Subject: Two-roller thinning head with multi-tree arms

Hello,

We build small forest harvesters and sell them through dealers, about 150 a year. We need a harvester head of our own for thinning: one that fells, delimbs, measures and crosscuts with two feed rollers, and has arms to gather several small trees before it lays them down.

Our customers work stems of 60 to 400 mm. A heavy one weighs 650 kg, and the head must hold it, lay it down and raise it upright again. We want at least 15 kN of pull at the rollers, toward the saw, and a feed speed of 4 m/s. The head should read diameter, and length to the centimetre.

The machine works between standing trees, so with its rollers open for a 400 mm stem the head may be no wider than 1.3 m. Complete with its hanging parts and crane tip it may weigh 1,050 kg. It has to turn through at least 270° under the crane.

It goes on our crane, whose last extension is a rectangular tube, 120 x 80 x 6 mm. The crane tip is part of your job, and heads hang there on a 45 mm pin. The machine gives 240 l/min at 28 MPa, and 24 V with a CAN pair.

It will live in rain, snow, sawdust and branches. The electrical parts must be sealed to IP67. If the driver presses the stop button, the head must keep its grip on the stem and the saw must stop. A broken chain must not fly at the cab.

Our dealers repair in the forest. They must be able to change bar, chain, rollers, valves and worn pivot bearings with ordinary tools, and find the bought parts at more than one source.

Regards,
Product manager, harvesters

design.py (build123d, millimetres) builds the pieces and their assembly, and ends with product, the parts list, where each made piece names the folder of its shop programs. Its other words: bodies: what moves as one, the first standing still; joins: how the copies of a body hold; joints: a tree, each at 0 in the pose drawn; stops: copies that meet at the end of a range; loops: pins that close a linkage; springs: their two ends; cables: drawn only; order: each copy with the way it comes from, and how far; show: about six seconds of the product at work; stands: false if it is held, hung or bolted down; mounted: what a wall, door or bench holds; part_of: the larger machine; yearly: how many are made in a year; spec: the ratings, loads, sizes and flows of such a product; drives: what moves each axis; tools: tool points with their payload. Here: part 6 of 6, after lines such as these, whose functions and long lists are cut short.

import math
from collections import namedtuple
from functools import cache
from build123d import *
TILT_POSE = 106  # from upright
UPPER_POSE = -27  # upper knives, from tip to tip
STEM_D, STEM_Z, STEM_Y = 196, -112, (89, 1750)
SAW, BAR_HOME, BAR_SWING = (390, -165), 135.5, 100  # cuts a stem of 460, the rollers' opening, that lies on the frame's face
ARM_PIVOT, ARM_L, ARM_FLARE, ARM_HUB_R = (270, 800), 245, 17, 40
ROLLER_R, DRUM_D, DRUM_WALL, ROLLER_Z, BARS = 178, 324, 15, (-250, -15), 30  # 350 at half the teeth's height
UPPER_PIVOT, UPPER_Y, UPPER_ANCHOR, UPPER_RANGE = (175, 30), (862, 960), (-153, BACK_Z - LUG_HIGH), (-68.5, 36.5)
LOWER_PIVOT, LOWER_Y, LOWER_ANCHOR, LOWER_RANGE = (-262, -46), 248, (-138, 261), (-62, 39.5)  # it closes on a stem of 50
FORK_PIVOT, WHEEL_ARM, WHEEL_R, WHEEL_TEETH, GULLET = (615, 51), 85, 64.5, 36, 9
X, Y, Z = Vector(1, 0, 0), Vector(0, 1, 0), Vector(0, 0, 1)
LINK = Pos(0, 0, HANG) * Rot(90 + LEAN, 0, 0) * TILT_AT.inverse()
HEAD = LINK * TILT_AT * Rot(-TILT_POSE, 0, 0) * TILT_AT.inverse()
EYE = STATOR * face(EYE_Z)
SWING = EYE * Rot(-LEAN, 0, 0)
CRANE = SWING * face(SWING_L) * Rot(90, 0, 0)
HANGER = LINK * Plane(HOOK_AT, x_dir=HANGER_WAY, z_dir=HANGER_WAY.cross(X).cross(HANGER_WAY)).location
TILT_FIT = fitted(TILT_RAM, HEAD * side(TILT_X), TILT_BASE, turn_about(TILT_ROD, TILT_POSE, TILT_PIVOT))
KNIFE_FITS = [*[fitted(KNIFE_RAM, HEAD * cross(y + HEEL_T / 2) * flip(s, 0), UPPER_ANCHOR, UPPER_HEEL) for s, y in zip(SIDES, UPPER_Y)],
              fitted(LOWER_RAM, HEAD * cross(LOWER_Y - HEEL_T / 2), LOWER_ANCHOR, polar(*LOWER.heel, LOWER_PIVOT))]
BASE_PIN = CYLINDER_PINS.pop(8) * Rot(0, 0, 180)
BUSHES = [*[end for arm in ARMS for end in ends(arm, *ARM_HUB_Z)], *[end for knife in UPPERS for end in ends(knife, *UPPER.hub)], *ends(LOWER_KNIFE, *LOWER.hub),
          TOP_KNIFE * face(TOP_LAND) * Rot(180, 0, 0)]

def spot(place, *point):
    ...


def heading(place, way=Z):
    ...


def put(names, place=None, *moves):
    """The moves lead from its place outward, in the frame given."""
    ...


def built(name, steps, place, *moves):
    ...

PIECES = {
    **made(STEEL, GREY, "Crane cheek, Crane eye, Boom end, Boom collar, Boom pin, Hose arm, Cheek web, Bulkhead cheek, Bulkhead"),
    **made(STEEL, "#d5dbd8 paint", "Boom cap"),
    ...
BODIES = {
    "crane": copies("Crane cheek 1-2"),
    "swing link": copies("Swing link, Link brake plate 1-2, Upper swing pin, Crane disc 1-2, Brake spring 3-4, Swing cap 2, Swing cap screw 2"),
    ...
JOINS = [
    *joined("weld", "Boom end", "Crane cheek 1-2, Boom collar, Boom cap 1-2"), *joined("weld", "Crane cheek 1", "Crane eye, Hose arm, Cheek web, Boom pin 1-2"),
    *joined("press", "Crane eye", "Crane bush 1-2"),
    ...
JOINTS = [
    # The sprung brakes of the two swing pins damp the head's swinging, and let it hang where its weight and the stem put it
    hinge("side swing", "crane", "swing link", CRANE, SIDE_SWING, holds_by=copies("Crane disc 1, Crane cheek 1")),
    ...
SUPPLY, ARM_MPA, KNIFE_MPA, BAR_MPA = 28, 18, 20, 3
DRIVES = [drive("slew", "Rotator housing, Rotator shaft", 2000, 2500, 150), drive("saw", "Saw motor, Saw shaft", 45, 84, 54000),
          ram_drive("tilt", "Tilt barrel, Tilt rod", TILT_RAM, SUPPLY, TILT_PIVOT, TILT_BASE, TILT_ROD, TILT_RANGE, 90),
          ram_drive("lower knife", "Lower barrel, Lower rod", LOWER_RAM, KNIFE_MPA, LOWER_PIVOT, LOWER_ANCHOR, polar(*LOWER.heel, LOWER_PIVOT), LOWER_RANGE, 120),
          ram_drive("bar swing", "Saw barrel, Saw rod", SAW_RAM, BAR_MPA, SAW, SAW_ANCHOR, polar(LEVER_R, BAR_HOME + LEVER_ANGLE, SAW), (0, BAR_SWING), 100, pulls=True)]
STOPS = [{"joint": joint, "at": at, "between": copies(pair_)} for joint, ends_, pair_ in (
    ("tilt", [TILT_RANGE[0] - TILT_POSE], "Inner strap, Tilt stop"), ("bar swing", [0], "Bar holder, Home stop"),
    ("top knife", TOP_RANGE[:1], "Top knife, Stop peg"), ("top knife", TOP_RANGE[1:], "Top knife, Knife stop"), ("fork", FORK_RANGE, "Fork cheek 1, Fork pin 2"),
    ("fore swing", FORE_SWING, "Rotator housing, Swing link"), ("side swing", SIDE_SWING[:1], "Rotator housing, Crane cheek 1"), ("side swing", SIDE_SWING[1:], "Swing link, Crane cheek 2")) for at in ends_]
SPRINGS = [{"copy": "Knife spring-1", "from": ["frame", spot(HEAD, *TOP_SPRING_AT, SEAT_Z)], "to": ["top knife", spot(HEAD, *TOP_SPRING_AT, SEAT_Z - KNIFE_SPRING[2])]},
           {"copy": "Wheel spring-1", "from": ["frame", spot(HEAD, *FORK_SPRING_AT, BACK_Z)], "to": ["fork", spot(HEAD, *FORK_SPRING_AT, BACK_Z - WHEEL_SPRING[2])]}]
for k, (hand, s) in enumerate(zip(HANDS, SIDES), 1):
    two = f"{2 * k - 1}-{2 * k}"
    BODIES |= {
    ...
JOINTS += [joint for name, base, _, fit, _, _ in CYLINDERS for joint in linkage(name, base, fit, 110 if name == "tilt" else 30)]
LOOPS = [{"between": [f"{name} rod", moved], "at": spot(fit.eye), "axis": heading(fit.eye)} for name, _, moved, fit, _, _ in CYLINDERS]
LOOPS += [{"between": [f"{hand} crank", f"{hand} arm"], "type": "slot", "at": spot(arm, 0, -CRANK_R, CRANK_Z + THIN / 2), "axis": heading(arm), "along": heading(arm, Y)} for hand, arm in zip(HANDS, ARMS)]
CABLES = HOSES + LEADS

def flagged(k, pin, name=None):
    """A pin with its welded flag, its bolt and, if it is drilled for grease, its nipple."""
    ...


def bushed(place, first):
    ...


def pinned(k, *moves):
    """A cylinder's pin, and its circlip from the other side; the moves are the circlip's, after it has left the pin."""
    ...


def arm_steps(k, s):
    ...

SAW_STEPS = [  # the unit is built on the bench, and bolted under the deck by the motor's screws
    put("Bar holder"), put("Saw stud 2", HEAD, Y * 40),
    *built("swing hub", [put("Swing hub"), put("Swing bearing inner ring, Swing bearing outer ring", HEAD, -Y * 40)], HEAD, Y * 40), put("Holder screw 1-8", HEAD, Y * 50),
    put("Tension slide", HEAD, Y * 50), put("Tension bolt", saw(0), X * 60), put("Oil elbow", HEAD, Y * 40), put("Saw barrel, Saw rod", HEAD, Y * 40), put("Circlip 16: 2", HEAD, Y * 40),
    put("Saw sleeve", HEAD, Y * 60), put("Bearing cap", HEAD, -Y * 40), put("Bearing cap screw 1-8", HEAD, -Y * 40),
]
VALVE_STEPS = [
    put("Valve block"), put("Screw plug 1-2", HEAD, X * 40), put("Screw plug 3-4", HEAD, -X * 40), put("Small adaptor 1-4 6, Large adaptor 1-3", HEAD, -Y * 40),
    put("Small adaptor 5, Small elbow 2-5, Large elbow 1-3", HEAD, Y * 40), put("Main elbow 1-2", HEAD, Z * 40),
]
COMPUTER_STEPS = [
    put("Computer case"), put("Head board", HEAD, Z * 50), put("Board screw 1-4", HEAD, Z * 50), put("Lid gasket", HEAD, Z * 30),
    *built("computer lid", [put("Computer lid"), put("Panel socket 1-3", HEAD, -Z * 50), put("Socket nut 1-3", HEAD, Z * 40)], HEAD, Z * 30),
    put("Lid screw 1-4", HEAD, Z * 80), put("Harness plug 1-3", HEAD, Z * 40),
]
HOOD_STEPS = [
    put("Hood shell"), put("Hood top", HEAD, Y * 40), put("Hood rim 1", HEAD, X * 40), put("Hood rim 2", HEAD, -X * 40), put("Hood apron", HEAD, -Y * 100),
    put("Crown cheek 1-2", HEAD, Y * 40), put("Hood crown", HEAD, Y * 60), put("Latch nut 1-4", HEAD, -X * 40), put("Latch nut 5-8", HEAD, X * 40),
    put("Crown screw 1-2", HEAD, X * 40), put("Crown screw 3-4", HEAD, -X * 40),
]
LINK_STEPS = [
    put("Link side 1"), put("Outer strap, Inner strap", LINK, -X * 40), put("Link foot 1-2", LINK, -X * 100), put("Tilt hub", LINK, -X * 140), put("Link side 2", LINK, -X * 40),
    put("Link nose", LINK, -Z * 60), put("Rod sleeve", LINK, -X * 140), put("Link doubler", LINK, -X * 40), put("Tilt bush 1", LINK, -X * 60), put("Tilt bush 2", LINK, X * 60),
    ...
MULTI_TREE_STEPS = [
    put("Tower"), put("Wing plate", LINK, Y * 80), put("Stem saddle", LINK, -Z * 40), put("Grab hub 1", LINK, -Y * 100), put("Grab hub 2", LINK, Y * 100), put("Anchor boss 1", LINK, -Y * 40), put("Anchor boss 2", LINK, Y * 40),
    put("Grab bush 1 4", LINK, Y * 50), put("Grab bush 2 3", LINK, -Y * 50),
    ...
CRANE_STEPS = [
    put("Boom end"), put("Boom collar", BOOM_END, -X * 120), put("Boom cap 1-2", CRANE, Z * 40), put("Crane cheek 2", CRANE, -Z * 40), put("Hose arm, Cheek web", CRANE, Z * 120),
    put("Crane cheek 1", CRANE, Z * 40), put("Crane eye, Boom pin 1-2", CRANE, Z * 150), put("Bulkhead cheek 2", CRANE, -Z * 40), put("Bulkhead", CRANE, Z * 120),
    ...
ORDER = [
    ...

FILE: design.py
    put("Lower barrel, Lower rod", KNIFE_FITS[2].barrel, X * 400), put("Base pin", HEAD, Y * 150), put("Base clip", BASE_PIN, -X * 150),
    *built("lower knife", [put("Lower knife"), *bushed(BUSHES, 9)], HEAD, -Z * 300), put("Lower knife pin", HEAD, -Y * 260), put("Keeper", HEAD, -Y * 60),
    put("Keeper screw, Grease plug", HEAD, -Y * 60), put("End washer 1", HEAD, Y * 40), put("End bolt 1", HEAD, Y * 60), *pinned(9),
    *built("saw unit", SAW_STEPS, HEAD, -Y * 28, -X * 40, -X * 110 - Z * 30, -X * 900), put("Circlip 16: 1", HEAD, -Y * 20, -X * 100 - Z * 100, -X * 600),
    put("Saw motor, Saw shaft", HEAD, Y * 220), put("Saw motor screw 1-4", HEAD, Y * 150),
    put("Drive sprocket", HEAD, -Y * 14, -X * 1000), put("Sprocket washer", HEAD, -Y * 8, -X * 1000), put("Sprocket screw", HEAD, -Y * 150), put("Bar guide 1-2", HEAD, -Y * 25, Z * 30, -X * 900),
    put("Bar pad", HEAD, -Y * 12, -X * 900), put("Guide bar", HEAD, -Y * 16, -(X + 2 * Z) * 300), put("Bar clamp", HEAD, -Y * 5, -X * 900), put("Bar bolt 1-2", HEAD, -Y * 52, Z * 30, -X * 900),
    {"put": ["Saw chain-1"], "in_place": "wound"}, put("Proximity sensor 1", HEAD, Y * 200), put("Sensor nut 1", HEAD, Y * 200),
    put("Oil pump", HEAD, Y * 200), put("Pump screw 1-2", HEAD, Y * 200),
    put("House roof", HEAD, Y * 60), put("Roof bolt 1-4", HEAD, Y * 60), put("End plate", HEAD, -Y * 40), put("End plate screw 1-7", HEAD, -Y * 60),
    *arm_steps(1, 1), *arm_steps(2, -1),
    *built("valve block", VALVE_STEPS, HEAD, Z * 200), put("Block screw 1-4", HEAD, Z * 200), put("Reducing valve 1-3, Tilt relief valve", HEAD, Z * 150),
    put("Small valve 1-4, Large valve 1-2", HEAD, Z * 150), put("Bundle clamp", HEAD, X * 100), put("Clamp bolt", HEAD, X * 100),
    put("Small valve screw 1-16, Large valve screw 1-8", HEAD, Z * 150), *built("computer", COMPUTER_STEPS, HEAD, Z * 200), put("Case screw 1-4", HEAD, Z * 200),
    *built("tilt link", LINK_STEPS, HEAD, Z * 300), *flagged(5, "Tilt pin", "Tilt flag"),
    put("Tilt spacer", HEAD, Z * 100, -X * 200), {**put("Tilt barrel, Tilt rod", HEAD, -X * 200), "turn": {"at": spot(TILT_FIT.eye), "axis": heading(HEAD, X), "angle": 25}},
    *flagged(6, "Tilt base pin", "Cylinder flag 1"), put("End washer 3", HEAD, -X * 40), put("End bolt 3", HEAD, -X * 60),
    *built("multi-tree unit", MULTI_TREE_STEPS, LINK, Y * 200), put("Rotator housing, Rotator shaft", LINK, Y * 200), put("Rotator bolt 1-6", LINK, -Y * 260),
    put("Snap hook, Hanger sleeve, Band clamp", HANGER, X * 100),
    put("Rotator brake plate 1-3", EYE, Z * 200), put("Brake spring 1-2", EYE, Z * 200), put("Link brake plate 1-2, Brake lining 1-4, Swing link", SWING, Z * 200),
    put("Lower swing pin", SWING, X * 240), put("Swing cap 1", SWING, -X * 40), put("Swing cap screw 1", SWING, -X * 60),
    *built("crane tip", CRANE_STEPS, CRANE, Y * 200), put("Crane disc 1-2", CRANE, X * 200), put("Brake spring 3-4", CRANE, X * 200),
    put("Upper swing pin", CRANE, -Z * 220), put("Swing cap 2", CRANE, Z * 40), put("Swing cap screw 2", CRANE, Z * 60),
    *built("hood", HOOD_STEPS, HEAD, Z * 300), put("Latch base 1-2, Latch lever 1-2", HEAD, -Z * 7, X * 100), put("Latch base 3-4, Latch lever 3-4", HEAD, -Z * 7, -X * 100),
    put("Latch screw 1-4", HEAD, X * 60), put("Latch screw 5-8", HEAD, -X * 60),
    put("Stem", HEAD, Y * 1200),
]

OPEN_KNIFE, FEED = UPPER_RANGE[1] - UPPER_POSE, 300


def scene(seconds, tilt=0, slew=0, **moves):
    return {"move": {"side swing": 0, "fore swing": 0, "slew": slew, "tilt": tilt, **{joint.replace("_", " "): round(to, 1) for joint, to in moves.items()}}, "seconds": seconds}


def fed(length):
    return {"stem": -length, "right_feed": math.degrees(length / ROLLER_R), "left_feed": math.degrees(length / ROLLER_R), "measuring_wheel": -math.degrees(length / WHEEL_R)}


def opened(share):
    return {"right_knife": OPEN_KNIFE * share, "left_knife": OPEN_KNIFE * share, "lower_knife": LOWER_RANGE[0] * share, "right_arm": 30 * share, "left_arm": 30 * share}


SHOW = [
    scene(0.7, saw=1440, bar_swing=BAR_SWING) | {"steady": True}, scene(0.4, saw=2160, bar_swing=0) | {"steady": True},
    scene(0.8, **fed(FEED)), scene(0.7, slew=15, **fed(0)),
    scene(1.3, -TILT_POSE), scene(0.4, -TILT_POSE, right_grab=25, left_grab=25), scene(0.7, -TILT_POSE, **opened(1)),
    scene(0.6, -TILT_POSE, **opened(0), right_grab=0, left_grab=0), scene(1.1),
]

product = {
    "name": "Two-roller thinning harvester head", "yearly": 150, "part_of": "forest harvester", "stands": False, "mounted": ["Boom end-1"],
    "pieces": PIECES, "bodies": BODIES, "joins": JOINS, "joints": JOINTS, "stops": STOPS, "loops": LOOPS, "springs": SPRINGS, "drives": DRIVES,
    "tools": [{"on": "Face plate-1", "at": spot(HEAD, 0, ARM_PIVOT[1] - ARM_L, STEM_Z), "payload_kg": 650}],
    "cables": CABLES, "order": ORDER, "show": SHOW,
    "spec": {"grams": 934000, "volts": 24, "ip": 67,  # the IP number is that of computer, coils and sensors; the hood is open
             "loads": [{"in": "Valve block-1", "bar": 10 * SUPPLY}]},
}
